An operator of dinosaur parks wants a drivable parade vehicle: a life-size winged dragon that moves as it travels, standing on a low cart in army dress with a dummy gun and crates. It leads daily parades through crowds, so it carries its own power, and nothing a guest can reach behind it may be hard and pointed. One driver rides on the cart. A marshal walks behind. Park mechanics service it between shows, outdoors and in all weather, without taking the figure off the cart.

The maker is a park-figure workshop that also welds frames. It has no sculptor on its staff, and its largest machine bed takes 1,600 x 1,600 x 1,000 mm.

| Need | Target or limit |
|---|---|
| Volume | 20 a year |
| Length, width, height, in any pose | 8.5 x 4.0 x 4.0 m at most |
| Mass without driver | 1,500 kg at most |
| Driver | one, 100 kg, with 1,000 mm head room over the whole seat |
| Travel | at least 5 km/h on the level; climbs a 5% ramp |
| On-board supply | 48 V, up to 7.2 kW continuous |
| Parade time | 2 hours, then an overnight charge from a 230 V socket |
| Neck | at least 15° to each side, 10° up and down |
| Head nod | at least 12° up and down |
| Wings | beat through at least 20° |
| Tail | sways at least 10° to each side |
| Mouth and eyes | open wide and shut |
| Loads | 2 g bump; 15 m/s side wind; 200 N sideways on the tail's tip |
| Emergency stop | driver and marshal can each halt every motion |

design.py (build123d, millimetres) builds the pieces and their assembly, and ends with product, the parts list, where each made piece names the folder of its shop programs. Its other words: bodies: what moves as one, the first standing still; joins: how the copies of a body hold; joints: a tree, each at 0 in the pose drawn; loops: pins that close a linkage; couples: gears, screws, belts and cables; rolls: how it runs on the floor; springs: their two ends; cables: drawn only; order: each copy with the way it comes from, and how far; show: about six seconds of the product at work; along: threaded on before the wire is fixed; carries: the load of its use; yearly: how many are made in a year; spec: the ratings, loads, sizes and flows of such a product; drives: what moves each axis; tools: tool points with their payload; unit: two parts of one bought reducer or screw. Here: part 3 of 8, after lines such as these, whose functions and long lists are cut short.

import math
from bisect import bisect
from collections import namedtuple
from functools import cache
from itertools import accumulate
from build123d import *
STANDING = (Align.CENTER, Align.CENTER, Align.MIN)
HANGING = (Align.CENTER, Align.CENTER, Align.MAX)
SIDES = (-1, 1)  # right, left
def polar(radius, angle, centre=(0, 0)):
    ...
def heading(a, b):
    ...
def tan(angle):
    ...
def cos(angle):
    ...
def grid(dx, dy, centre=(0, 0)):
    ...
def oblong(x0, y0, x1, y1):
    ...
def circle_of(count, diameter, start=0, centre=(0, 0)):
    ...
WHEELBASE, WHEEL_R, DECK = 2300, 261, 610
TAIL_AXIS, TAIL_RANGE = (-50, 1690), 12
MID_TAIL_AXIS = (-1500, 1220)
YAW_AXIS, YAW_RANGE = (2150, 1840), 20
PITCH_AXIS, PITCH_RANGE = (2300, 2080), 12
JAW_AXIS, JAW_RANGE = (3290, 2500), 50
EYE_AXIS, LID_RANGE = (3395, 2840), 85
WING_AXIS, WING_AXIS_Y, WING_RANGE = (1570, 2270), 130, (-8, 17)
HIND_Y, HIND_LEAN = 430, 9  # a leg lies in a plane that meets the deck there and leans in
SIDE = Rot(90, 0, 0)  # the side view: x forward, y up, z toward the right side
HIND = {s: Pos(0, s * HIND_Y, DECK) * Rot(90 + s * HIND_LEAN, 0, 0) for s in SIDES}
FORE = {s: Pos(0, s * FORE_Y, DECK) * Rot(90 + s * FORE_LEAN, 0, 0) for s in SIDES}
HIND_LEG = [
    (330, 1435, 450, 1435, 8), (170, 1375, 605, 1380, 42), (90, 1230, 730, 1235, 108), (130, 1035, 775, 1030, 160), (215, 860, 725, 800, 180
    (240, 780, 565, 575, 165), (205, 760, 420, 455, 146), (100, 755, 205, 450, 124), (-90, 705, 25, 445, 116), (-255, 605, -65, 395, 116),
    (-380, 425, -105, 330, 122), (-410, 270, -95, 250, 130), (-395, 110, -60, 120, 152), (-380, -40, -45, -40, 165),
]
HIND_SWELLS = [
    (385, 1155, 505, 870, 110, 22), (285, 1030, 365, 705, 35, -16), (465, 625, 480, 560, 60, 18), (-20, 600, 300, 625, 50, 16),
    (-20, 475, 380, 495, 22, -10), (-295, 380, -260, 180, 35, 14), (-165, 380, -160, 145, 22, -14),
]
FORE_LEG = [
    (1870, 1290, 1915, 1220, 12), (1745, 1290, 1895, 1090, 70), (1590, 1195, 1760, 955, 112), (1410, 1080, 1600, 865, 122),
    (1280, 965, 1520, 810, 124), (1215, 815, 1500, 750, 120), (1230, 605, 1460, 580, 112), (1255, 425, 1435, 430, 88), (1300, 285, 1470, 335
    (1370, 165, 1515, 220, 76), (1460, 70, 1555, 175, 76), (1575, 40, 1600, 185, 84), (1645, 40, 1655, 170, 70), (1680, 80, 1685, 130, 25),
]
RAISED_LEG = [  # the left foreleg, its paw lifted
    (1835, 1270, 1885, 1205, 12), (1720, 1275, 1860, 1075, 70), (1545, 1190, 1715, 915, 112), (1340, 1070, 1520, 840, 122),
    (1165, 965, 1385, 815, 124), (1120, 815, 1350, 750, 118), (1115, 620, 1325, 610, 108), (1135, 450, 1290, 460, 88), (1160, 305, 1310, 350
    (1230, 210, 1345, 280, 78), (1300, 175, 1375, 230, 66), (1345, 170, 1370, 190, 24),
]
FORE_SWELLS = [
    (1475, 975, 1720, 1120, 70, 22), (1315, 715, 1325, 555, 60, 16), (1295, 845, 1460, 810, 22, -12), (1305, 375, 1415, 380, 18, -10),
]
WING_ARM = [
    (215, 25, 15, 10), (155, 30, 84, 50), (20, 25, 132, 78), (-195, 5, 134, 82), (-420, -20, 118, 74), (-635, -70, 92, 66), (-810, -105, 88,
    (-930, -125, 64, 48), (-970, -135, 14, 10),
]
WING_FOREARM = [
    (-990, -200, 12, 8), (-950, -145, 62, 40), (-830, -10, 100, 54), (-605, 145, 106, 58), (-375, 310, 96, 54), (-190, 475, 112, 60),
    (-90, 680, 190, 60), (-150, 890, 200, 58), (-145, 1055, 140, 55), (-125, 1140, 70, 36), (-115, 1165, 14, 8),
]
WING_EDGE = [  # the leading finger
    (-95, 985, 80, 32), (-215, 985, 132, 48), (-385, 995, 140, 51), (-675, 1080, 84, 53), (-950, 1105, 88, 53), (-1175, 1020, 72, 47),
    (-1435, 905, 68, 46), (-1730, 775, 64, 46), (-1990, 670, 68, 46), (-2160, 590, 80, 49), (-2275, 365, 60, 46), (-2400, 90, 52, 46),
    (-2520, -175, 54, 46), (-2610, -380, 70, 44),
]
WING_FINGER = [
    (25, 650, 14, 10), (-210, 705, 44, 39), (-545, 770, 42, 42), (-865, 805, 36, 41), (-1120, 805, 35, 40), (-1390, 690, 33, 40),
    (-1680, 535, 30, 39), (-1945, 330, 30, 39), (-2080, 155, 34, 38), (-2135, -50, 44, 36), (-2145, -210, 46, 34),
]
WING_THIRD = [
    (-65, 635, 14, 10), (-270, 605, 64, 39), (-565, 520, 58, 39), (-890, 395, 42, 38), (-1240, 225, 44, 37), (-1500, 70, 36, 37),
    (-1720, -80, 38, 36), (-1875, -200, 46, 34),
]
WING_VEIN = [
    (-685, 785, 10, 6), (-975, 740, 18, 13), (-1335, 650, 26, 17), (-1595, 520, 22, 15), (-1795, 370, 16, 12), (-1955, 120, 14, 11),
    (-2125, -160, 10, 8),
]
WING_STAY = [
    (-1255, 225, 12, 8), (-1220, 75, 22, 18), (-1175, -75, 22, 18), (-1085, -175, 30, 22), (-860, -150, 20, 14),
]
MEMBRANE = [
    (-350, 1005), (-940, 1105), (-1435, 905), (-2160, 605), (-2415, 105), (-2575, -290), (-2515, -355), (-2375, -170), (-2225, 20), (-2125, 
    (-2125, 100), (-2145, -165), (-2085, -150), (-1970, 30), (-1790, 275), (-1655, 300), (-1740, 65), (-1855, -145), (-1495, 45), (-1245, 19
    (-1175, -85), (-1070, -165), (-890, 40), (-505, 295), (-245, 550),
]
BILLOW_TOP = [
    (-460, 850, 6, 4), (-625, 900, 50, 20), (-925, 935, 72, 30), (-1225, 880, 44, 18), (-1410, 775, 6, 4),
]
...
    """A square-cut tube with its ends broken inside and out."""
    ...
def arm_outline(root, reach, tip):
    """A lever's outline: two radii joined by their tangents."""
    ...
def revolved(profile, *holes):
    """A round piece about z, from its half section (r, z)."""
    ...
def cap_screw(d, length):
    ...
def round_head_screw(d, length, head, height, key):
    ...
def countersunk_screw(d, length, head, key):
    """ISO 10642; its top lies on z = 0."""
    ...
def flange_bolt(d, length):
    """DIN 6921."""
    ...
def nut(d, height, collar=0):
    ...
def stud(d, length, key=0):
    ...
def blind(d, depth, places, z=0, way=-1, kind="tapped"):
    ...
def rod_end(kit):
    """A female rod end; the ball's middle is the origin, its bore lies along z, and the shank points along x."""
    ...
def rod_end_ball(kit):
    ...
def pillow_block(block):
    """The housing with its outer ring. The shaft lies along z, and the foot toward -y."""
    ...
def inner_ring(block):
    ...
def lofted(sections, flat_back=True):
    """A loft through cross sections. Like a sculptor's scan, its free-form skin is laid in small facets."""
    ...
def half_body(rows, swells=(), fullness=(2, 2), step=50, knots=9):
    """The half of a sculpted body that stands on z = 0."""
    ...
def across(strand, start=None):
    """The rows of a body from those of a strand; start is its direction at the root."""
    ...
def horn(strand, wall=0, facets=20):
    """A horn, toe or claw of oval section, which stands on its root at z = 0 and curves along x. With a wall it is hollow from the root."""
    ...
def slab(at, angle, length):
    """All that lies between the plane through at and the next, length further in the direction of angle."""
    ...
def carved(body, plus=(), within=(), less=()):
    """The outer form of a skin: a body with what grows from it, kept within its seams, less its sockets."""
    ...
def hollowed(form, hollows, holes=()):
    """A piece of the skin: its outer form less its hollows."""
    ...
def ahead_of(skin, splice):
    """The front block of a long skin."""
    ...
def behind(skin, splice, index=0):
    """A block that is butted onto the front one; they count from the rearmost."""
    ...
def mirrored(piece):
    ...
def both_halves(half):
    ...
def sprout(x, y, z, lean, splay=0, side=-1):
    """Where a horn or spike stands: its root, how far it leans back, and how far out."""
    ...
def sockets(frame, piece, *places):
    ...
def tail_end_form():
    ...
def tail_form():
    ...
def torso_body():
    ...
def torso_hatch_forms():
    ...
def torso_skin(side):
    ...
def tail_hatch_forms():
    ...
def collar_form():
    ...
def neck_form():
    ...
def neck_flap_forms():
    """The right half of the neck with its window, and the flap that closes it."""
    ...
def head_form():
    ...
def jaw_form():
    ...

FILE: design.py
def leg_forms(frame, side, rows, swells, hollows, toes):
    """The outer and the inner half of a leg, each lying on its seam plane, fitted to the flank and the deck."""
    half = half_body(rows, swells, (2.2, 2.2), 45, 16)
    flank = frame.inverse() * SIDE * (torso_body() if side < 0 else mirrored(torso_body()))
    over_deck, under_deck = (frame.inverse() * SIDE * Pos(700, 0) * slab((0, DECK), way, 2000) for way in (90, -90))
    outer, inner = (half, mirrored(half))[::-side]
    return (carved(outer, less=toes), [under_deck, flank, *hollows(-side)]), (carved(inner, within=[over_deck], less=[flank, *toes]), hollows(side))


def hind_toe_places(side):
    return [Pos(x, side * (HIND_Y + out), DECK + 68) * Rot(0, 0, -side * turn) * Rot(0, 90, 180) for x, out, turn in HIND_TOES]


def fore_toe_places(side):
    x, y, droop = PAW_AT[side]
    return [FORE[side] * Pos(x, y) * Rot(0, 0, -droop) * Rot(0, fan, 0) * Pos(PAW_R, 0) * Rot(0, 90, 90) for fan in (-TOE_FAN, 0, TOE_FAN)]


@cache
def hind_leg_forms():
    return leg_forms(HIND[-1], -1, HIND_LEG, HIND_SWELLS, hind_room, sockets(HIND[-1], make_hind_toe(), *hind_toe_places(-1)))


@cache
def foreleg_forms(side):
    rows, swells = (FORE_LEG, FORE_SWELLS) if side < 0 else (RAISED_LEG, ())
    return leg_forms(FORE[side], side, rows, swells, lambda z: fore_room(side, z), sockets(FORE[side], make_fore_toe(), *fore_toe_places(side)))


def finger_tip(strand):
    """Where the claw sits on a wing finger, in the wing's plane."""
    return Pos(*strand[-1][:2]) * Rot(0, 0, heading(strand[-2], strand[-1])) * Rot(0, 90, 90)


THUMB_PLACE = Pos(*THUMB_AT[:2]) * Rot(0, 0, THUMB_AT[2]) * Rot(-90, 0, 0)


@cache
def wing_bones():
    bones = [half_body(across(strand), step=80, knots=10) for strand in (WING_FOREARM, WING_ARM, WING_EDGE, WING_FINGER, WING_THIRD, WING_VEIN, WING_STAY)]
    return carved(bones[0], bones[1:], less=[THUMB_PLACE * horn(THUMB_CLAW)])


def membrane_sheet(top, bottom):
    with BuildPart() as part:
        with BuildSketch(Plane.XY.offset(bottom)):
            Polygon(*MEMBRANE, align=None)
        extrude(amount=top - bottom, dir=(0, 0, 1))
    return part.part


@cache
def outer_padding():
    return hollowed(wing_bones(), wing_grooves(1))


@cache
def inner_padding():
    return hollowed(mirrored(wing_bones()), [membrane_sheet(1, -MEMBRANE_T), *wing_grooves(-1)])


def billows(wall=0):
    """The bellies of the membrane, inward between the fingers; with a wall, those of its inner face."""
    return [Pos(0, 0, BILLOW_TIP - wall) * mirrored(half_body(across(strand), fullness=(1.5, 1.5), step=80)) for strand in (BILLOW_TOP, BILLOW_LONG, BILLOW_MID, BILLOW_LOW)]


@cache
def make_tongue():
    return both_halves(half_body(across(TONGUE), step=30))


@cache
def make_palate():
    return both_halves(half_body(across(PALATE), step=30))


def chain_links(points):
    path = Wire.make_polygon(points, close=False)
    count = 2 * int(path.length / CHAIN_PITCH / 2)
    ends = [path @ (k / count) for k in range(count + 1)]
    return [Plane((a + b) / 2, x_dir=(b - a).cross(Vector(1, 0, 0)), z_dir=b - a).location * Rot(0, 0, 45 + 90 * k) for k, (a, b) in enumerate(zip(ends, ends[1:]))]


def chain_ring():
    top, bottom = Vector(CHAIN_DROP[-1]), Vector(CHAIN_LEAD[0])
    with BuildPart() as ring:
        with BuildSketch(Plane((top + bottom) / 2, x_dir=top - bottom, z_dir=(top - bottom).cross(Vector(1, 0, 0)))):
            SlotOverall((top - bottom).length + 2 * CHAIN_WIRE - 1, CHAIN_RING_W)
            SlotOverall((top - bottom).length - 1, CHAIN_RING_W - 2 * CHAIN_WIRE, mode=Mode.SUBTRACT)
        extrude(amount=CHAIN_WIRE / 2, both=True)
    return ring.part


def make_chain():
    with BuildPart() as link:
        with BuildSketch(Plane.XZ) as outline:
            Rectangle(CHAIN_W, CHAIN_PITCH + 2 * CHAIN_WIRE - 1)
            chamfer(outline.vertices(), CHAIN_WIRE + 1)
            Rectangle(CHAIN_W - 2 * CHAIN_WIRE, CHAIN_PITCH - 1, mode=Mode.SUBTRACT)
        extrude(amount=CHAIN_WIRE / 2, both=True)
    collar = [(x, -y, z) for x, y, z in CHAIN_COLLAR] + CHAIN_COLLAR[-2::-1]
    links = [place * link.part for place in chain_links(collar) + chain_links(CHAIN_DROP) + chain_links(CHAIN_LEAD)]
    with BuildPart() as part:
        add(chain_ring().fuse(*links), clean=False)
    return part.part


def tip_of(strand):
    """The flat end of a toe or horn root, where the next piece stands."""
    return Pos(strand[-1][0], 0, strand[-1][1]) * Rot(0, 90 - heading(strand[-2], strand[-1]), 0)


def make_torso_right():
    return ahead_of(torso_skin(-1), TORSO_SPLICE)


def make_torso_left():
    return ahead_of(torso_skin(1), TORSO_SPLICE)


def make_rump_right():
    return behind(torso_skin(-1), TORSO_SPLICE)


def make_rump_left():
    return behind(torso_skin(1), TORSO_SPLICE)


def make_torso_hatch():
    return mirrored(hollowed(*torso_hatch_forms()[1]))


def make_tail_right():
    return hollowed(*tail_form())


def make_tail_left():
    return mirrored(hollowed(*tail_hatch_forms()[0]))


def make_tail_hatch():
    return mirrored(hollowed(*tail_hatch_forms()[1]))


def make_magnet():
    return plate(MAGNET[2], grid(*MAGNET[:2]))


@cache
def make_tail_end_right():
    return hollowed(*tail_end_form())


def make_tail_end_left():
    return mirrored(make_tail_end_right())


@cache
def make_collar_right():
    return hollowed(*collar_form())


def make_collar_left():
    return mirrored(make_collar_right())


@cache
def make_head_right():
    return hollowed(*head_form(), UPPER_SOCKETS)


def make_head_left():
    return mirrored(make_head_right())


@cache
def make_jaw_right():
    return hollowed(*jaw_form(), LOWER_SOCKETS)


def make_jaw_left():
    return mirrored(make_jaw_right())


def make_neck_right():
    return hollowed(*neck_flap_forms()[0])


def make_neck_flap():
    return hollowed(*neck_flap_forms()[1])


def make_neck_left():
    return mirrored(hollowed(*neck_form()))


@cache
def make_hind_leg_outer_right():
    return hollowed(*hind_leg_forms()[0])


def make_hind_leg_outer_left():
    return mirrored(make_hind_leg_outer_right())


@cache
def make_hind_leg_inner_right():
    return hollowed(*hind_leg_forms()[1])


def make_hind_leg_inner_left():
    return mirrored(make_hind_leg_inner_right())


def make_foreleg_outer_right():
    return hollowed(*foreleg_forms(-1)[0])


def make_foreleg_outer_left():
    return hollowed(*foreleg_forms(1)[0])


def make_foreleg_inner_right():
    return hollowed(*foreleg_forms(-1)[1])


def make_foreleg_inner_left():
    return hollowed(*foreleg_forms(1)[1])


@cache
def make_wing_pad_outer_right():
    return ahead_of(outer_padding(), WING_SPLICE)


def make_wing_pad_outer_left():
    return mirrored(make_wing_pad_outer_right())


@cache
def make_wing_pad_inner_right():
    return ahead_of(inner_padding(), WING_SPLICE)


def make_wing_pad_inner_left():
    return mirrored(make_wing_pad_inner_right())


@cache
def make_leading_wing_pad_outer_right():
    return behind(outer_padding(), WING_SPLICE, 0)


def make_leading_wing_pad_outer_left():
    return mirrored(make_leading_wing_pad_outer_right())


@cache
def make_middle_wing_pad_outer_right():
    return behind(outer_padding(), WING_SPLICE, 1)


def make_middle_wing_pad_outer_left():
    return mirrored(make_middle_wing_pad_outer_right())


@cache
def make_last_wing_pad_outer_right():
    return behind(outer_padding(), WING_SPLICE, 2)


def make_last_wing_pad_outer_left():
    return mirrored(make_last_wing_pad_outer_right())


@cache
def make_leading_wing_pad_inner_right():
    return behind(inner_padding(), WING_SPLICE, 0)


def make_leading_wing_pad_inner_left():
    return mirrored(make_leading_wing_pad_inner_right())


@cache
def make_middle_wing_pad_inner_right():
    return behind(inner_padding(), WING_SPLICE, 1)


def make_middle_wing_pad_inner_left():
    return mirrored(make_middle_wing_pad_inner_right())


@cache
def make_last_wing_pad_inner_right():
    return behind(inner_padding(), WING_SPLICE, 2)


def make_last_wing_pad_inner_left():
    return mirrored(make_last_wing_pad_inner_right())


@cache
def make_membrane_right():
    return hollowed(carved(membrane_sheet(0, -MEMBRANE_T), billows(MEMBRANE_T)), [membrane_sheet(2 * BILLOW_TIP, 0), *billows()])


def make_membrane_left():
    return mirrored(make_membrane_right())


@cache
def make_tail_spike():
    return horn(TAIL_SPIKE)


@cache
def make_neck_spike():
    return horn(NECK_SPIKE, HORN_WALL)


@cache
def make_nape_spike():
    return horn(NAPE_SPIKE)


@cache
def make_horn_root():
    return horn(HORN_ROOT, HORN_WALL)


@cache
def make_horn():
    return horn(HORN, HORN_WALL)


@cache
def make_crown_horn():
    return horn(CROWN_HORN, HORN_WALL)


@cache
def make_cheek_horn():
    return horn(CHEEK_HORN, HORN_WALL)


@cache
def make_jaw_horn():
    return horn(JAW_HORN)


@cache
def make_hind_toe():
    return horn(HIND_TOE)


@cache
def make_fore_toe():
    return horn(FORE_TOE)


@cache
def make_hind_claw():
    return horn(HIND_CLAW)


@cache
def make_fore_claw():
    return horn(FORE_CLAW)


@cache
def make_wing_claw():
    return horn(WING_CLAW)

@cache
def make_finger_claw():
    return horn(FINGER_CLAW)


@cache
def make_thumb_claw():
    return horn(THUMB_CLAW, HORN_WALL)


def make_keel():
    return sawn(KEEL)


def make_rear_post():
    return sawn(REAR_POST)


def make_hip_post():
    return sawn(HIP_POST)


def make_wing_post():
    return sawn(WING_POST)


def make_front_post():
    return sawn(FRONT_POST)


def make_rear_brace():
    return sawn(REAR_BRACE)


def make_front_brace():
    return sawn(FRONT_BRACE)


def make_spine():
    return sawn(SPINE)


def make_chest_tie():
    return sawn(CHEST_TIE)


def make_wing_saddle():
    return sawn(WING_SADDLE)


def make_hip_beam():
    return sawn(HIP_BEAM)


def make_chest_beam():
    return sawn(CHEST_BEAM)


def make_torso_hoop_a():
    return bent(TORSO_HOOPS[2])


def make_torso_hoop_b():
    return bent(TORSO_HOOPS[4])


def make_torso_hoop_c():
    return bent(TORSO_HOOPS[5])


def make_torso_hoop_d():
    return bent(TORSO_HOOPS[6])


def make_torso_hoop_e():
    return bent(TORSO_HOOPS[7])


def make_torso_hoop_f():
    return bent(TORSO_HOOPS[9])


def make_thigh_tube():
    return sawn(HIND_TUBES[1][0])


def make_shank_tube():
    return sawn(HIND_TUBES[1][1])


def make_ankle_tube_right():
    return sawn(HIND_TUBES[-1][2])


def make_ankle_tube_left():
    return sawn(HIND_TUBES[1][2])


def make_upper_arm_tube_right():
    return sawn(FORE_TUBES[-1][0])


def make_forearm_tube_right():
    return sawn(FORE_TUBES[-1][1])


def make_upper_arm_tube_left():
    return sawn(FORE_TUBES[1][0])


def make_forearm_tube_left():
    return sawn(FORE_TUBES[1][1])


def make_screw_m12x20():
    return cap_screw(12, 20)


def make_screw_m16x30():
    return cap_screw(16, 30)


def make_yaw_shaft():
    return revolved(shaft_profile(YAW_SHAFT))


def make_pitch_shaft():
    return revolved(shaft_profile(PITCH_SHAFT))


def make_head_shaft():
    return revolved(shaft_profile(HEAD_SHAFT))


def make_hub_tube():
    return sawn(HUB_TUBE)


def make_tail_lever():
    return lever(TAIL_DRIVE, YAW_SHAFT, 42)


def make_yaw_lever():
    return lever(YAW_DRIVE, YAW_SHAFT, 42)


def make_pitch_lever():
    return lever(PITCH_DRIVE, PITCH_SHAFT, 33)


def make_head_lever():
    return lever(HEAD_DRIVE, HEAD_SHAFT, 24)


def make_wing_lever():
    return lever(WING_DRIVE[1], PITCH_SHAFT, 33)


def make_pivot_block():
    return sawn(PIVOT_BLOCK)


def make_tail_beam():
    return sawn(TAIL_BEAM)


def make_tail_post():
    return sawn(TAIL_POST)


def make_tail_hoop_a():
    return bent(TAIL_HOOPS[2])


def make_tail_hoop_b():
    return bent(TAIL_HOOPS[3])


def make_tail_hoop_c():
    return bent(TAIL_HOOPS[4])


def make_tail_hoop_d():
    return bent(TAIL_HOOPS[5])


def make_tail_spine():
    return bent(TAIL_SPINE)


def make_tail_rod():
    return revolved(oblong(0, 0, TAIL_ROD_D / 2, TAIL_ROD_L))


def make_rod_ferrule():
    return revolved(FERRULE_PROFILE)


def make_spring_spigot():
    return revolved(SPIGOT_PROFILE)


def make_balance_spring():
    return revolved(oblong(SPRING_D / 2 - SPRING_WIRE, 0, SPRING_D / 2, SPRING_L))


def make_neck_beam():
    return sawn(NECK_BEAM)


def make_neck_hoop_a():
    return bent(NECK_HOOPS[2])


def make_neck_hoop_b():
    return bent(NECK_HOOPS[3])


def make_skull_base():
    return sawn(SKULL_BASE)


def make_skull_post():
    return sawn(SKULL_POST)


def make_skull_beam():
    return sawn(SKULL_BEAM)


def make_eye_bracket():
    return folded(EYE_BRACKET)


def make_head_hoop():
    return bent(HEAD_HOOP)


def make_jaw_tie():
    return sawn(JAW_TIE)


def make_jaw_beam():
    return sawn(JAW_BEAM)


def make_screw_m3x6():
    return cap_screw(3, 6)


def make_pin_cap():
    return plate(PIN_CAP_T, 26, (CLEARANCE[10], [(0, 0)]))


def make_screw_m10x20():
    return cap_screw(10, 20)


def make_wing_stub_right():
    return sawn(WING_STUB[-1])


def make_wing_stub_left():
    return sawn(WING_STUB[1])


def make_arm_spar():
    return sawn(ARM_SPAR)


def make_forearm_spar():
    return sawn(FOREARM_SPAR)


def make_wrist_tube():
    return sawn(WRIST_TUBE)


def make_leading_finger_root():
    return sawn(FINGER_ROOTS[0])


def make_leading_finger():
    return bent(FINGERS[0])


def make_middle_finger_root():
    return sawn(FINGER_ROOTS[1])


def make_middle_finger():
    return bent(FINGERS[1])


def make_last_finger_root():
    return sawn(FINGER_ROOTS[2])


def make_last_finger():
    return bent(FINGERS[2])


def make_flange_unit_ring():
    return inner_ring(UCFL208)


def make_flange_bolt_m12x30():
    return flange_bolt(12, 30)


def make_grub_screw():
    return stud(6, 6, 3)


def make_pillow_block():
    return pillow_block(UCP207)


def make_pillow_block_ring():
    return inner_ring(UCP207)


def make_small_pillow_block():
    return pillow_block(UCP205)


def make_small_pillow_block_ring():
    return inner_ring(UCP205)


def make_flange_bolt_m10x25():
    return flange_bolt(10, 25)


def make_swing_motor():
    return large_gearmotor()


def make_swing_motor_shaft():
    return output_shaft(LARGE, 30, 79.9)


def make_lift_motor():
    return large_gearmotor()


def make_lift_motor_shaft():
    return output_shaft(LARGE, 30, 79.9)


def make_head_motor():
    return small_gearmotor()


def make_head_motor_shaft():
    return output_shaft(SMALL, 20, 51.9)


def make_jaw_motor():
    return small_gearmotor()


def make_jaw_motor_shaft():
    return output_shaft(SMALL, 20, 51.9)


def make_end_washer():
    return end_washer(LARGE)


def make_small_end_washer():
    return end_washer(SMALL)


def make_end_screw():
    return countersunk_screw(END_SCREW, 16, END_SCREW_HEAD, 4)


def make_sensor_nut():
    return nut(8, 4)


def make_crank():
    return crank(LARGE)


def make_screw_m8x20():
    return cap_screw(8, 20)


def make_rod_end():
    return rod_end(LARGE)


def make_rod_end_ball():
    return rod_end_ball(LARGE)


def make_spacer():
    return revolved(spacer_profile(LARGE))


def make_screw_m12x45():
    return cap_screw(12, 45)


def make_screw_m12x55():
    return cap_screw(12, 55)


def make_safety_washer():
    return plate(SAFETY_WASHER_T, SAFETY_WASHER_D, (13, [(0, 0)]))


def make_thin_nut_m12():
    return nut(12, 6)


def make_small_crank():
    return crank(SMALL)


def make_screw_m6x16():
    return cap_screw(6, 16)


def make_small_rod_end():
    return rod_end(SMALL)


def make_small_rod_end_ball():
    return rod_end_ball(SMALL)


def make_small_spacer():
    return revolved(spacer_profile(SMALL))


def make_screw_m8x30():
    return cap_screw(8, 30)


def make_thin_nut_m8():
    return nut(8, 4)


def make_rod_m12x180():
    return stud(12, 180)


def make_rod_m12x330():
    return stud(12, 330)


def make_rod_m8x275():
    return stud(8, 275)


def make_rod_m8x185():
    return stud(8, 185)


def make_tail_link():
    return sawn(TAIL_LINK)


def make_rod_m12x60():
    return stud(12, LINK_STUD)


def make_rail():
    return dressed_tube(RAIL)


def make_crossmember():
    return dressed_tube(CROSSMEMBER)


def make_hatch_crossmember():
    return dressed_tube(HATCH_CROSSMEMBER)


def make_foreleg_crossmember():
    return sawn(FORELEG_CROSSMEMBER)


def make_deck_bearer():
    return dressed_tube(DECK_BEARER)


def make_rear_stringer():
    return sawn(REAR_STRINGER)


def make_middle_stringer():
    return sawn(MIDDLE_STRINGER)


def make_deck_packer():
    return sawn(DECK_PACKER)


def make_rear_sill():
    return dressed_tube(REAR_SILL)


def make_front_sill():
    return sawn(FRONT_SILL)


def make_spring_hanger():
    return folded(HANGER)


def make_skirt_post():
    return dressed_tube(SKIRT_POST)


def make_skirt_sill():
    return sawn(SKIRT_SILL)


def make_step():
    return dressed_tube(STEP)


def make_lashing_rail():
    return bent(LASHING_RAIL)


def make_cowl():
    return dressed(folded(COWL))


def make_dash_post():
    return sawn(DASH_POST)


def make_bumper_post():
    return dressed_tube(BUMPER_POST)


def make_bumper():
    return dressed_tube(BUMPER)


def make_peg():
    return revolved(PEG_PROFILE)


def make_guard_stud():
    return revolved(GUARD_STUD_PROFILE)


def make_pedestal():
    return sawn(PEDESTAL)


def make_gun_post():
    return sawn(GUN_POST)


def make_gun_stay():
    return sawn(GUN_STAY)


def make_gun_body():
    return dressed_tube(GUN_BODY)


def make_gun_jacket():
    return sawn(GUN_JACKET)


def make_magazine():
    return sawn(MAGAZINE)


def make_barrel():
    return sawn(BARREL)


def make_gun_bulkhead():
    return plate(4, GUN_D, (20, [(0, 0)]))


def make_muzzle():
    return plate(4, BARREL_D + 6, (14, circle_of(6, 56)), (GUN_ROD.section["d"] + 0.1, [(0, 0)]))


def make_gun_rod():
    return sawn(GUN_ROD)


def make_gun_knob():
    return revolved(KNOB_PROFILE)


def make_rail_sleeve():
    return revolved(SLEEVE_PROFILE)


def make_rear_hub():
    return wheel_hub(30)


def make_front_hub():
    return wheel_hub(52)


def make_knuckle_right():
    return knuckle(-1)


def make_knuckle_left():
    return knuckle(1)


def make_flange_bolt_m12x25():
    return flange_bolt(12, 25)


def make_screw_m10x55():
    return cap_screw(10, 55)


def make_slipper_sleeve():
    return sawn(SLIPPER_SLEEVE)


def make_screw_m12x80():
    return cap_screw(12, 80)


def make_lock_nut_m12():
    return nut(12, 10.8, 3.6)


def make_screw_m12x70():
    return cap_screw(12, 70)


def make_screw_m12x120():
    return cap_screw(12, 120)


def make_lock_screw_m10x25():
    return flange_bolt(10, 25)


def make_steering_column():
    return sawn(STEERING_COLUMN)


def make_screw_m8x45():
    return cap_screw(8, 45)


def make_battery_tray():
    return dressed(folded(tray_sheet()), TRAY_T)


def make_tray_nut_bar():
    return sawn(TRAY_NUT_BAR)


def make_screw_m10x65():
    return cap_screw(10, 65)


def make_battery_strap():
    return bent(STRAP)


def make_strap_washer():
    return plate(STRAP_WASHER_T, STRAP_WASHER_D, (STRAP_WASHER_BORE, [(0, 0)]))


def make_lock_nut_m8():
    return nut(8, 6.8, 2.4)


def make_tray_bearer():
    return dressed_tube(TRAY_BEARER)


def make_side_stop():
    return sawn(SIDE_STOP)


def make_end_stop():
    return sawn(END_STOP)


def make_traction_controller():
    return unit_case(CONTROLLER)


def make_converter():
    return unit_case(CONVERTER)


def make_charger():
    return unit_case(CHARGER)


def make_mains_breaker():
    return unit_case(BREAKER)


def make_main_fuse():
    return unit_case(FUSE)


def make_branch_fuses():
    return unit_case(BRANCH_FUSES)


def make_motor_driver():
    return unit_case(DRIVER)


def make_sound_player():
    return unit_case(PLAYER)


def make_contactor():
    return unit_case(CONTACTORS[0])


def make_radio_stop():
    return unit_case(RADIO_STOP)


def make_screw_m6x12():
    return cap_screw(6, 12)


def make_screw_m6x20():
    return cap_screw(6, 20)


def make_tapping_screw():
    return round_head_screw(TAPPING_D, 13, 9.1, 4, 3)


def make_rear_trim_right():
    return dressed(folded(trim("rear", -1)))


def make_rear_trim_left():
    return dressed(folded(trim("rear", 1)))


def make_front_trim_right():
    return dressed(folded(trim("front", -1)))


def make_front_trim_left():
    return dressed(folded(trim("front", 1)))


def make_hatch_handle():
    return bent(HANDLE)


def make_screw_m8x16():
    return cap_screw(8, 16)


def make_accelerator():
    return pedal(PEDALS[0], 50)


def make_brake_pedal():
    return pedal(PEDALS[1], 80)


def make_inlet_nut():
    return revolved(oblong(11, -6, 15, 0))


def make_show_box():
    return dressed(folded(show_box_sheet()), BOX_T)


def make_box_lid():
    return dressed(folded(box_lid_sheet()), BOX_T)


def make_lid_rim():
    return lid_frame(BOX_T)


def make_lid_gasket():
    return lid_frame(GASKET_T)


def make_staple():
    return bent(STAPLE)


# ================================================================ hollows for the skeleton, teeth and eyes
def pocket(outline, depth, start=-1, draft=DRAFT):
    """A recess with draft, from just under the seam plane to a depth; a negative depth goes the other way."""
    if sum(a[0] * b[1] - a[1] * b[0] for a, b in zip(outline, outline[1:] + outline[:1])) < 0:
        outline = outline[::-1]
    start *= math.copysign(1, depth)
    mouth = beside([outline[-1], *outline, outline[0]], -draft * abs(depth - start))[1:-1]
    return lofted([[Vector(*point, start) for point in mouth], [Vector(*point, depth) for point in outline]], False)


def groove(path, half, depth, over=2, draft=DRAFT):
    path = [polar(over, heading(path[1], path[0]), path[0]), *path[1:-1], polar(over, heading(*path[-2:]), path[-1])]
    return pocket(beside(path, half) + beside(path, -half)[::-1], depth, draft=draft)


def flange_pocket(at, toward, depth):
    return groove([polar(-64, heading(at, toward), at), polar(64, heading(at, toward), at)], 74, depth)


def tail_end_channel():
    tip = polar(TAIL_ROD_L - TAIL_ROD_SUNK, heading(*TAIL_SPINE.path[-2:]), TAIL_SPINE.path[-1])
    return [groove(TAIL_SPINE.path, 19.5, 19.5), groove([TAIL_SPINE.path[-1], tip], 9.5, 9.5)]


def torso_ports(side):
    """Where the wing's stub and the leg posts leave the flank, the drain in the belly, and the keel's bed in the breast."""
    ports = [pocket(oblong(WING_AXIS[0] - 75, WING_AXIS[1] - 105, WING_AXIS[0] + 95, WING_AXIS[1] + 90), 600), groove([(WING_AXIS[0], 1330), (WING_AXIS[0], 1450)], 10, 8)]
    ports.append(pocket(oblong(WING_AXIS[0], KEEL_Z - HALF_TRUSS - 2, FRONT_POST_X + HALF_TRUSS + 2, YAW_AXIS[1]), HALF_TRUSS + 2))
    for frame, top, toward, reach, half in ((HIND[side], HIP, KNEE, 300, 58), (FORE[side], ARMPIT, ELBOW[side], 250, 46)):
        a, b = ((p.X, p.Z) for p in ((frame * Pos(*point, side * HALF_LEG)).position for point in (top, polar(reach, heading(top, toward), top))))
        ports += [flange_pocket(a, b, 600), groove([a, b], half, 600)]
    return ports


def neck_slot():
    """The fan in which the yoke's nose and the neck beam swing through the torso's ball."""
    near, far = 150, 450
    sections = [[(near, -1), (far, -1), (far, far * tan(YAW_RANGE) + play), (near, near * tan(YAW_RANGE) + play)] for _, play in NECK_SLOT]
    return lofted([[Vector(YAW_AXIS[0] + x, z, out) for x, out in section] for (z, _), section in zip(NECK_SLOT, sections)], False)


def collar_slot():
    return [pocket(YOKE_OUTLINE[2:6], PITCH_DRIVE.plate / 2)]


def head_ports():
    beam = [(EYE_AXIS[0], SKULL_BEAM_Z), (SKULL_POST_X + 20 + SKULL_BEAM.length, SKULL_BEAM_Z)]
    post = [(SKULL_POST_X, SKULL_BEAM_Z + z) for z in (-40, 15)]
    bracket = oblong(EYE_AXIS[0] - 11, EYE_AXIS[1] + EYE_BRACKET_Z - 1, EYE_AXIS[0] + 11, EYE_AXIS[1])
    servo = oblong(EYE_AXIS[0] + LID_MOTOR_FACE - LID_MOTOR[2] - 4, EYE_AXIS[1] - 20, EYE_AXIS[0] - EYE_R, EYE_AXIS[1] + 20)
    dome = [(LID_R + 4 + DRAFT * EYE_Y, -1), *(polar(LID_R + 4, latitude, (0, EYE_Y)) for latitude in range(0, 76, 15))]
    orbit = lofted([[Vector(*point, out) for point in circle_of(20, 2 * r, centre=EYE_AXIS)] for r, out in dome], False)
    return [orbit, pocket(servo, EYE_Y + 14), groove(beam, 12.5, 12.5), groove(post, 21, 21), pocket(bracket, EYE_Y + 1),
            half_body(across(SNOUT_HOLLOW), knots=6)]


def jaw_room():
    bay = [(200, 58), (260, 100), (260, 150), (200, 194), (105, 200), (105, 240), (60, 270), (118, JAW_SLOPE - 14), (118, JAW_SLOPE + 14), (55, 20)]
    cheek = pocket(circle_of(16, 270, centre=(JAW_AXIS[0] - 18, JAW_AXIS[1] + 5)), 125)
    return [pocket([polar(*corner, JAW_AXIS) for corner in bay], 76), groove(JAW_BEAM_ENDS, 10, 10), cheek, half_body(across(CHIN_HOLLOW), knots=6)]


def hind_room(half):
    """A channel for the post and the harness, hollows in thigh and shank, and room for the foot plate."""
    muscles = half_body(across([(450, 1010, 40, 30), (450, 900, 170, 105), (410, 700, 110, 90), (260, 612, 85, 70), (0, 575, 70, 58), (-120, 525, 30, 32)]), step=90, knots=6)
    foot = oblong(HOCK[0] - FOOT / 2 - 2, -60, HOCK[0] + FOOT / 2 + 2, 30)
    return [groove([HIP, KNEE, HOCK, (HOCK[0], -60)], 66, half * HALF_LEG), pocket(foot, half * (FOOT / 2 + 5)), muscles if half > 0 else mirrored(muscles)]


def fore_room(side, half):
    return [groove([polar(-60, heading(ARMPIT, ELBOW[side]), ARMPIT), ELBOW[side], (ELBOW[side][0], 0)], HALF_LEG + 1, half * HALF_LEG)]


def wing_grooves(half):
    """Straight-walled channels for the wing's tubes."""
    grooves = [groove(ends, HALF_SPAR + 1, half * HALF_SPAR, draft=0) for ends in (ARM_SPAR_ENDS, [WING_ELBOW, polar(20, FOREARM_WAY, WING_WRIST)])]
    wrist = [tuple((WRIST_TUBE.place * Pos(x, 0)).position)[:2] for x in (0, WRIST_TUBE.length)]
    grooves.append(groove(wrist, WRIST_TUBE.section["w"] / 2 + 1, WRIST_OUT + half * WRIST_TUBE.section["h"] / 2, draft=0))
    if half < 0:
        return grooves + [pocket(circle_of(16, WING_FLANGE_D + 6, centre=WING_FLANGE_AT), -120)]
    for path, root, finger in zip(FINGER_PATHS, FINGER_ROOTS, FINGERS):
        grooves += [groove([path[0], before_knuckle(path, 40)], root.section["d"] / 2, root.section["d"] - 0.5, 6, draft=0),
                    groove(finger.path, finger.section["d"] / 2, root.section["wall"] + finger.section["d"] - 0.5, 4, draft=0)]
    return grooves

def tooth_places(side):
    """Upper and lower teeth, z from the gum to the tip."""
    return [sprout(x, y, z, 180 + lean, 4, side) for x, y, z, lean in UPPER_TEETH], [sprout(*at, -LOWER_TOOTH_LEAN, 8, side) for at in LOWER_TEETH]


def tooth_sockets(places, d, over=30):
    """Cut into the gum as it is carved."""
    mouths = [SIDE.inverse() * place * Pos(0, 0, over) for place in places]
    return [Bore(tuple(mouth.position), tuple(-mouth.z_axis.direction), d, TOOTH_ROOT + over, "socket") for mouth in mouths]


UPPER_SOCKETS, LOWER_SOCKETS = (tooth_sockets(places, d) for places, d in zip(tooth_places(-1), (TOOTH_D, SMALL_TOOTH_D)))


def tooth(d, length):
    return revolved([(0, -TOOTH_ROOT), (d / 2, -TOOTH_ROOT), (d / 2, 0.15 * length), (0.36 * d, 0.55 * length), (1.5, length), (0, length)])


def make_tooth():
    return tooth(TOOTH_D, TOOTH_L)


def make_small_tooth():
    return tooth(SMALL_TOOTH_D, SMALL_TOOTH_L)


def make_eye():
    with BuildPart() as part:
        Sphere(EYE_R, arc_size1=0, align=STANDING)
    return part.part


def make_eyelid():
    """A slice of a shell about the eye's middle, which is the origin. Its hub is screwed onto the flat of the servo's shaft."""
    shaft_end, inside = LID_MOTOR_FACE + LID_SHAFT_L, LID_R - LID_WALL
    with BuildPart() as part:
        with BuildSketch(Plane.XZ.rotated((0, 0, -LID_SPAN / 2))):
            with BuildLine():
                for r in (inside, LID_R):
                    CenterArc((0, 0), r, -84, 159)
                for latitude in (-84, 75):
                    Line(polar(inside, latitude), polar(LID_R, latitude))
            make_face()
        revolve(axis=Axis.Z, revolution_arc=LID_SPAN)
        with Locations((0, 0, shaft_end - LID_FLAT_L)):
            Cylinder(7, LID_FLAT_L - shaft_end - inside, align=STANDING)
        with BuildSketch(Plane.XY.offset(shaft_end)):
            Circle(LID_SHAFT_D / 2 + 0.05)
            with Locations((LID_SHAFT_D - 0.45, 0)):
                Rectangle(LID_SHAFT_D, LID_SHAFT_D, mode=Mode.SUBTRACT)
        extrude(amount=-LID_FLAT_L, mode=Mode.SUBTRACT)
        with Locations((0, 0, -EYE_R)):
            CounterBoreHole(CLEARANCE[3] / 2, 3.25, -EYE_R - shaft_end - LID_WEB, LID_SHAFT_L)
    return part.part


# ================================================================ drives
def gearbox_holes(kit):
    return blind(kit.bolt, 1.5 * kit.bolt + 2, circle_of(4, kit.bolt_circle, 45))


LARGE_PLUG, SMALL_PLUG = (103, -165, -42), (-180, 30, -28)  # the keyed socket of each motor


@cache
def large_gearmotor():
    """Worm box 050 with a first stage 030 and its motor; the face lies on z = 0."""
    with BuildPart() as part:
        with BuildSketch():
            with Locations((0, 13)):
                RectangleRounded(112, 140, 14)
        extrude(amount=-84)
        with Locations(*[(0, 83, z) for z in (-18, -34, -50, -66)]):
            Box(80, 12, 8, mode=Mode.SUBTRACT)  # cooling ribs
        with Locations((60, 50, -42)):
            Cylinder(32, 16, rotation=(0, 90, 0))
        with Locations((LARGE_PLUG[0], 48, -42)):
            Box(76, 80, 64)
        with Locations(Pos(LARGE_PLUG) * Rot(-90, 0, 0)):
            Cylinder(9, 20, align=STANDING)
            with Locations((0, 0, 15)):
                Cylinder(39, 160, align=STANDING)
        Cylinder(15.05, 80, align=HANGING, mode=Mode.SUBTRACT)
        for hole in gearbox_holes(LARGE):
            add(bore_of(hole), mode=Mode.SUBTRACT)
    return part.part


@cache
def small_gearmotor():
    """Worm box 030 with its motor; the face lies on z = 0."""
    with BuildPart() as part:
        with BuildSketch():
            with Locations((0, 8.5)):
                RectangleRounded(80, 97, 10)
        extrude(amount=-56)
        with Locations(Pos(SMALL_PLUG) * Rot(0, 90, 0)):
            Cylinder(8, 20, align=STANDING)
            with Locations((0, 0, 12)):
                Cylinder(26, 136, align=STANDING)
        Cylinder(10.05, 52, align=HANGING, mode=Mode.SUBTRACT)
        for hole in gearbox_holes(SMALL):
            add(bore_of(hole), mode=Mode.SUBTRACT)
    return part.part


def end_thread(kit):
    return blind(END_SCREW, 16, [(0, 0)], kit.crank_z + kit.crank_t - 0.5)


@cache
def output_shaft(kit, journal, depth):
    """A gearmotor's shaft with its shoulder, key and tapped end, which stays just under the crank's face."""
    with BuildPart() as part:
        with Locations((0, 0, kit.crank_z)):
            Cylinder(journal / 2, depth + kit.crank_z, align=HANGING)
            Cylinder((kit.shaft - SHAFT_PLAY) / 2, kit.crank_t - 0.5, align=STANDING)
        chamfer(part.edges().sort_by(Axis.Z)[-1], 0.8)
        with Locations((0, 0, kit.crank_z)):
            Box(kit.key_top - 0.3, kit.key - SHAFT_PLAY, kit.crank_t - 1.5, align=(Align.MIN, Align.CENTER, Align.MIN))
        add(bore_of(end_thread(kit)[0]), mode=Mode.SUBTRACT)
    return part.part


def end_washer(kit):
    bore, sink = END_WASHER_BORE / 2, END_SCREW_HEAD / 2
    return revolved([(bore, 0), (kit.washer / 2, 0), (kit.washer / 2, END_WASHER_T), (sink, END_WASHER_T), (bore, END_WASHER_T - sink + bore)])


def crank(kit):
    """Its nose passes over the home sensor."""
    outline = arm_outline(kit.hub, kit.nose - kit.pin, kit.pin)
    with BuildPart() as part:
        with BuildSketch():
            add(outline)
            Circle(kit.shaft / 2, mode=Mode.SUBTRACT)
            Rectangle(kit.key_top, kit.key, align=(Align.MIN, Align.CENTER), mode=Mode.SUBTRACT)
            with Locations((THROW, 0)):
                Circle(kit.pin / 2, mode=Mode.SUBTRACT)
        extrude(amount=kit.crank_t)
    return part.part


def lever(drive, shaft, root):
    outline = arm_outline(root, drive.lever, 1.5 * drive.kit.pin)
    with BuildPart() as part:
        with BuildSketch():
            add(outline)
            Circle(shaft.body / 2, mode=Mode.SUBTRACT)
            with Locations((drive.lever, 0)):
                Circle(drive.kit.pin / 2, mode=Mode.SUBTRACT)
        extrude(amount=drive.kit.lever_t)
    return part.part


def motor_plate(drive, outline, corner=4):
    kit = drive.kit
    return plate(drive.plate, outline, (kit.shaft + 10, [drive.centre]), (CLEARANCE[kit.bolt], drive.bolt_holes), (SENSOR_D, [drive.sensor_hole]), corner=corner)


def spacer_profile(kit):
    return oblong(kit.pin / 2 + 0.1, 0, 0.625 * kit.pin + 1, kit.spacer)


def shaft_profile(shaft):
    journal, body, shoulder, end = (shaft.block.bore - SHAFT_PLAY) / 2, (shaft.body - WELD_GAP) / 2, shaft.bearings - shaft.block.short, shaft.length / 2
    half = [(body, shoulder), (journal, shoulder), (journal, end - 1), (journal - 1, end), (0, end)]
    return [(r, -z) for r, z in half[::-1]] + half


PIN_SHOULDER, PIN_CAP_T = FORK_GAP + FORK_T, 4
PIN_PROFILE = [(0, -PIN_SHOULDER - 6), (12.5, -PIN_SHOULDER - 6), (12.5, -PIN_SHOULDER), (PIN_D / 2 - 0.02, -PIN_SHOULDER),
               (PIN_D / 2 - 0.02, PIN_SHOULDER - 1.2), (PIN_D / 2 - 1, PIN_SHOULDER - 0.2), (0, PIN_SHOULDER - 0.2)]
PIN_THREAD = blind(10, 25, [(0, 0)], PIN_SHOULDER - 0.2)[0]
SPIGOT_PROFILE = [(0, 0), (17.5, 0), (17.5, 5), (13, 16), (0, 16)]


def make_pivot_pin():
    return revolved(PIN_PROFILE, PIN_THREAD)


def make_bush():
    """Flanged sintered bush 16 x 22 x 16; the flange's back lies on z = 0."""
    return revolved([(PIN_D / 2, BUSH_FLANGE - BUSH_L), (BUSH_D / 2 + 0.025, BUSH_FLANGE - BUSH_L), (BUSH_D / 2 + 0.025, 0), (BUSH_RIM / 2, 0), (BUSH_RIM / 2, BUSH_FLANGE), (PIN_D / 2, BUSH_FLANGE)])


PIVOT_BLOCK = Cut(flat_bar(BLOCK_W, BLOCK_W), BLOCK_L, holes=[Bore((0, 0, 0), (1, 0, 0), BUSH_D, BLOCK_L, "reamed")], place=Pos(0, 0, BLOCK_L / 2) * Rot(0, 90, 0))
HUB_TUBE = Cut(HUB, 2 * HUB_HALF, place=Pos(0, 0, HUB_HALF) * Rot(0, 90, 0))


def make_flange_unit():
    """The oval housing with its outer ring; the bearing's middle is the origin, and the bolts lie on y."""
    block = UCFL208
    ear = arm_outline(block.width / 2, block.bolts / 2, (block.length - block.bolts) / 2)
    with BuildPart() as part:
        with BuildSketch(Plane.XY.offset(-block.height)):
            for s in SIDES:
                add(ear, rotation=90 * s)
            with Locations(*[(0, s * block.bolts / 2) for s in SIDES]):
                Circle(block.hole / 2, mode=Mode.SUBTRACT)
        extrude(amount=block.foot)
        with Locations((0, 0, -block.height)):
            Cylinder(block.hub, block.body, align=STANDING)
        with Locations((0, 0, 5)):
            Cylinder(3, block.hub + 8, align=STANDING, rotation=(90, 50, 0))  # grease nipple
        Hole(block.ring / 2 + 0.05)
    return part.part


def make_home_sensor():
    return revolved([(0, 0), (SENSOR_D / 2, 0), (SENSOR_D / 2, -SENSOR_L), (3, -SENSOR_L), (3, -SENSOR_L - 8), (0, -SENSOR_L - 8)])


def make_lid_motor():
    """Its face lies on z = 0."""
    with BuildPart() as part:
        with BuildSketch():
            with Locations(LID_MOTOR_MIDDLE):
                RectangleRounded(*LID_MOTOR[:2], 3)
        extrude(amount=-LID_MOTOR[2])
        Cylinder(LID_SHAFT_D / 2 + 0.05, 20.1, align=HANGING, mode=Mode.SUBTRACT)
        for hole in blind(3, 5, LID_MOTOR_SCREWS):
            add(bore_of(hole), mode=Mode.SUBTRACT)
    return part.part


def make_lid_motor_shaft():
    with BuildPart() as part:
        add(revolved(oblong(0, -20, LID_SHAFT_D / 2, LID_SHAFT_L), LID_SHAFT_THREAD))
        with Locations((LID_SHAFT_D - 0.5, 0, LID_SHAFT_L)):
            Box(LID_SHAFT_D, LID_SHAFT_D, LID_FLAT_L + 1, align=HANGING, mode=Mode.SUBTRACT)
    return part.part


# ================================================================ plates of the skeleton
def make_bearing_plate():
    """It carries a flange unit; the shaft comes in through the slot."""
    with BuildPart() as part:
        with BuildSketch() as sketch:
            Polygon((-45, -55), (-16, -87), (16, -87), (SEAT_REACH, -25), (SEAT_REACH, 25), (16, 87), (-16, 87), (-45, 55), align=None)
            fillet(sketch.vertices(), 6)
            with Locations((-40, 0)):
                SlotCenterToCenter(80, UCFL208.bore + 16, mode=Mode.SUBTRACT)
            with Locations(*[(0, s * UCFL208.bolts / 2) for s in SIDES]):
                Circle(6, mode=Mode.SUBTRACT)
        extrude(amount=SEAT_T)
    return part.part


def make_hub_cap():
    return plate(FORK_T, grid(HUB["w"], HUB["h"]), (YAW_SHAFT.body, [(0, 0)]), corner=HUB["r"])


def make_stop_fork():
    """It shuts the tail's hub from below; at each end of the swing one of its horns lies flat on the rear post."""
    horn_corners = [(SEAT_REACH - 12, HALF_TRUSS), (SEAT_REACH + 45, HALF_TRUSS), (SEAT_REACH + 45, HALF_TRUSS + 25), (SEAT_REACH - 20, HALF_TRUSS + 45)]
    half = [*(polar(math.hypot(*corner), heading((0, 0), corner) + TAIL_STOP) for corner in horn_corners), (-HUB["w"] / 2 - 8, HUB["h"] / 2 + 8)]
    return plate(SEAT_T, half + [(x, -y) for x, y in half[::-1]], (YAW_SHAFT.body, [(0, 0)]), corner=6)


def make_tail_motor_plate():
    return motor_plate(TAIL_DRIVE, oblong(SEAT_REACH + 2 * HALF_TRUSS, -HALF_TRUSS, HIP_POST_X - HALF_TRUSS - TAIL_AXIS[0], 160))


def make_yaw_motor_plate():
    near, far = SEAT_REACH + 2 * HALF_TRUSS, YAW_AXIS[0] - WING_AXIS[0] - HALF_TRUSS
    return motor_plate(YAW_DRIVE, [(near, -HALF_TRUSS), (far, -HALF_TRUSS), (far, HALF_TRUSS), (295, 148), (SEAT_REACH + 20, 148), (SEAT_REACH + 20, HALF_TRUSS), (near, HALF_TRUSS)])


def make_wing_motor_plate():
    x, y = WING_DRIVE[1].centre
    return motor_plate(WING_DRIVE[1], [(HALF_TRUSS - WING_AXIS_Y, y - 90), (x + 52, y - 52), (x + 52, y + 52), (HALF_TRUSS - WING_AXIS_Y, y + 90)])


def with_round_throat(piece):
    with BuildPart() as part:
        add(piece)
        fillet(part.edges().filter_by(Axis.Z).sort_by_distance(Vector(YOKE_THROAT) - Vector(PITCH_AXIS))[0], THROAT_R)
    return part.part


def make_yoke_plate():
    """The backbone of the neck's yoke: it carries the pitch motor, the table, the spring seat and the collar."""
    return with_round_throat(motor_plate(PITCH_DRIVE, [(x - PITCH_AXIS[0], z - PITCH_AXIS[1]) for x, z in YOKE_OUTLINE], 0))


def make_yoke_cheek():
    return with_round_throat(plate(YOKE_CHEEK_T, [(x - PITCH_AXIS[0], z - PITCH_AXIS[1]) for x, z in CHEEK_OUTLINE]))


def make_head_motor_plate():
    x, y = polar(math.hypot(*HEAD_DRIVE.centre), heading((0, 0), HEAD_DRIVE.centre) - NECK_SLOPE)
    outline = oblong(x - 42, NECK_TUBE["w"] / 2 - HEAD_RISE, x + 62, y + 40)
    return motor_plate(HEAD_DRIVE, [polar(math.hypot(*corner), heading((0, 0), corner) + NECK_SLOPE) for corner in outline])


def make_jaw_motor_plate():
    x, y = JAW_DRIVE.centre
    return motor_plate(JAW_DRIVE, oblong(x - 38, y - 38, JAW_AXIS[0] - SKULL_POST_X + 12, y + 38))


def make_lid_motor_plate():
    """It stands across the skull beam, and carries both servos."""
    half = [(12.5, EYE_BRACKET_Z), (45, -15), (EYE_Y + 12, -15), (EYE_Y + 12, 15)]
    screws = [(s * (EYE_Y + x), y) for s in SIDES for x, y in LID_MOTOR_SCREWS]
    return plate(LID_PLATE_T, half + [(-x, y) for x, y in half[::-1]], (11, [(s * EYE_Y, 0) for s in SIDES]), (CLEARANCE[3], screws), corner=3)


def make_pitch_table():
    half, slot = PITCH_DRIVE.plate / 2 + YOKE_CHEEK_T + 0.1, TABLE_SLOT - PITCH_AXIS[0]
    return plate(SEAT_T, grid(172, 222), (12, grid(UCP207.bolts, 2 * PITCH_SHAFT.bearings)), corner=12, windows=[oblong(-90, -half, slot, half)])


def make_head_table():
    outline = [(-130, -20), (-70, -90), (72, -90), (72, -48), (-42, -48), (-42, 48), (72, 48), (72, 90), (-70, 90), (-130, 20)]
    return plate(HEAD_TABLE_T, outline, (10, grid(UCP205.bolts, 2 * HEAD_SHAFT.bearings)), corner=8)


def make_wing_table():
    return plate(WING_TABLE_T, grid(50, 2 * WING_AXIS_Y + 170), (12, [(0, s * WING_AXIS_Y + t * UCP207.bolts / 2) for s in SIDES for t in SIDES]), corner=8)


def make_spring_seat():
    return plate(SPRING_SEAT_T, grid(58, 2 * SPRING_Y + 58), corner=24)


def make_spring_ear():
    return plate(SPRING_SEAT_T, oblong(-36, NECK_TUBE["h"] / 2, 36, SPRING_Y + 28), corner=4)


def make_fork_plate():
    return plate(FORK_T, oblong(-22, -24, TAIL_POST_X + 24 - MID_TAIL_AXIS[0], 24), (PIN_D, [(0, 0)]), corner=10)


def make_link_anchor():
    """Its edge is welded to the side of the rear post."""
    post, y = (REAR_POST_X - LINK_ANCHOR[0]) / cos(LINK_SLOPE), LINK_ANCHOR[1]
    return plate(SEAT_T, [(-20, y - 20), (30, y - 20), (post + 22, -HALF_TRUSS - 25), (post + 22, -HALF_TRUSS), (post - 32, -HALF_TRUSS), (-20, y + 18)], (12, [(0, y)]), corner=3)


def make_link_lever():
    block, y = (MID_TAIL_AXIS[0] - LINK_LEVER[0]) / cos(LINK_SLOPE), LINK_LEVER[1]
    return plate(SEAT_T, [(block - 23, BLOCK_W / 2), (block + 19, BLOCK_W / 2), (19, y + 17), (-17, y + 17)], (12, [(0, y)]), corner=3)


def make_link_plug():
    return revolved(LINK_PLUG_PROFILE, LINK_PLUG_THREAD)


def make_jaw_plate():
    """One side of the jaw's fork; its tail is the lever."""
    tail, front = arm_outline(22, JAW_DRIVE.lever, 12), arm_outline(21, JAW_CROSS, 24)
    with BuildPart() as part:
        with BuildSketch():
            add(tail, rotation=heading((0, 0), JAW_DRIVE.pin))
            add(front, rotation=180 - JAW_SLOPE)
            Circle(PIN_D / 2, mode=Mode.SUBTRACT)
            with Locations(JAW_DRIVE.pin):
                Circle(SMALL.pin / 2, mode=Mode.SUBTRACT)
        extrude(amount=FORK_T)
    return part.part


def make_leg_flange():
    return plate(FLANGE_T, grid(136, 116), (CLEARANCE[12], FLANGE_BOLTS), corner=14)


def make_body_flange():
    return plate(SEAT_T, grid(136, 116), (12, FLANGE_BOLTS), corner=14)


def make_foot_plate():
    return plate(FOOT_T, grid(FOOT, FOOT), (16, grid(FOOT_BOLTS, FOOT_BOLTS)), (HARNESS_HOLE, [(HARNESS_OFFSET, 0)]), corner=16)


def make_wing_flange():
    return plate(FLANGE_T, WING_FLANGE_D, (CLEARANCE[12], WING_BOLTS))


def make_stub_flange():
    return plate(SEAT_T, WING_FLANGE_D, (12, WING_BOLTS))


def make_junction_pad():
    return plate(JUNCTION_PAD_T, grid(JUNCTION_SCREWS + 20, 36), (6, [(s * JUNCTION_SCREWS / 2, 0) for s in SIDES]), corner=6)


# ================================================================ deck and bodywork
def deck_plate(x0, x1, windows=()):
    """A stretch of the deck, with those of its holes that lie in it."""
    holes = [(CLEARANCE[16], FOOT_SCREWS), (HARNESS_HOLE, HARNESS_HOLES),
             (TAPPING_CORE, sorted({*TRIM_SCREWS, *BOX_SCREWS, *WELL_SCREWS})), (TAPPING_HOLE, [(CRATE_X, s * CRATE_Y + y) for s in SIDES for _, y in CRATE_SCREWS]),
             (CLEARANCE[8], [(x, DRIVER_Y + y) for x, y in SEAT_SCREWS]), (CLEARANCE[6], [screw for unit in (*DECK_UNITS, RADIO_STOP) for screw in unit_screws(unit)]),
             (14, [screw for unit in BOX_UNITS for screw in unit_screws(unit)]), (GROMMET_HOLE, list(GROMMETS.values())),
             (COLUMN_BUSH_D, [(DECK_BUSH.X, DECK_BUSH.Y)]), (BUTTON_HOLE, [STOPS[1][:2]])]
    holes = [(d, [place for place in places if x0 < place[0] < x1]) for d, places in holes]
    return plate(SHEET_T, oblong(x0, -HALF_DECK, x1, HALF_DECK), *[hole for hole in holes if hole[1]], corner=3, windows=windows)


def make_rear_deck():
    return dressed(deck_plate(CART_X[0], HATCH_X[0]))


def make_front_deck():
    return dressed(deck_plate(HATCH_X[1], CART_X[1], WELLS))


def make_deck_hatch():
    return dressed(plate(HATCH_T, oblong(HATCH_X[0] + 3, -HALF_DECK, HATCH_X[1] - 3, HALF_DECK), (TAPPING_HOLE, HATCH_SCREWS), corner=5), HATCH_T)


def make_battery_hatch():
    return dressed(plate(HATCH_T, oblong(HATCH_X[1] + 5, -WELL_HALF - WELL_LAP, SKIRT_X[1] - 5, WELL_HALF + WELL_LAP), (TAPPING_HOLE, WELL_SCREWS), corner=10), HATCH_T)


def make_foot_doubler():
    """Welded under the deck beside a crossmember; the harness passes through its notch."""
    notch, edge = HARNESS_OFFSET + HARNESS_HOLE / 2 + 4, FOOT / 2 + 15
    outline = [(HALF_TRUSS, -edge), (edge, -edge), (edge, edge), (HALF_TRUSS, edge), (HALF_TRUSS, 20), (notch, 15), (notch, -15), (HALF_TRUSS, -20)]
    return plate(DOUBLER_T, outline, (CLEARANCE[16], [(FOOT_BOLTS / 2, s * FOOT_BOLTS / 2) for s in SIDES]), corner=4)


def make_side_panel():
    return dressed(plate(SHEET_T, oblong(HATCH_X[1] + PANEL_SEAM, SKIRT_Z + 30, SKIRT_X[1] - 15, UNDER_DECK), (BUTTON_HOLE, [ISOLATOR_AT]), windows=PANEL_WINDOWS, corner=2))


def make_vent_panel():
    return dressed(plate(SHEET_T, oblong(SKIRT_X[0] + 15, SKIRT_Z + 30, HATCH_X[1], UNDER_DECK), windows=VENT_WINDOWS, corner=2))


def make_panel_plate():
    return plate(3, grid(74, 38), corner=4)


def make_rear_guard():
    slots = [oblong(y - 50, DECK + 35, y + 50, GUARD_TOP - 20) for y in range(-630, 631, 140)]
    return dressed(plate(GUARD_T, oblong(-HALF_DECK, DECK, HALF_DECK, GUARD_TOP), windows=slots, corner=2), GUARD_T)
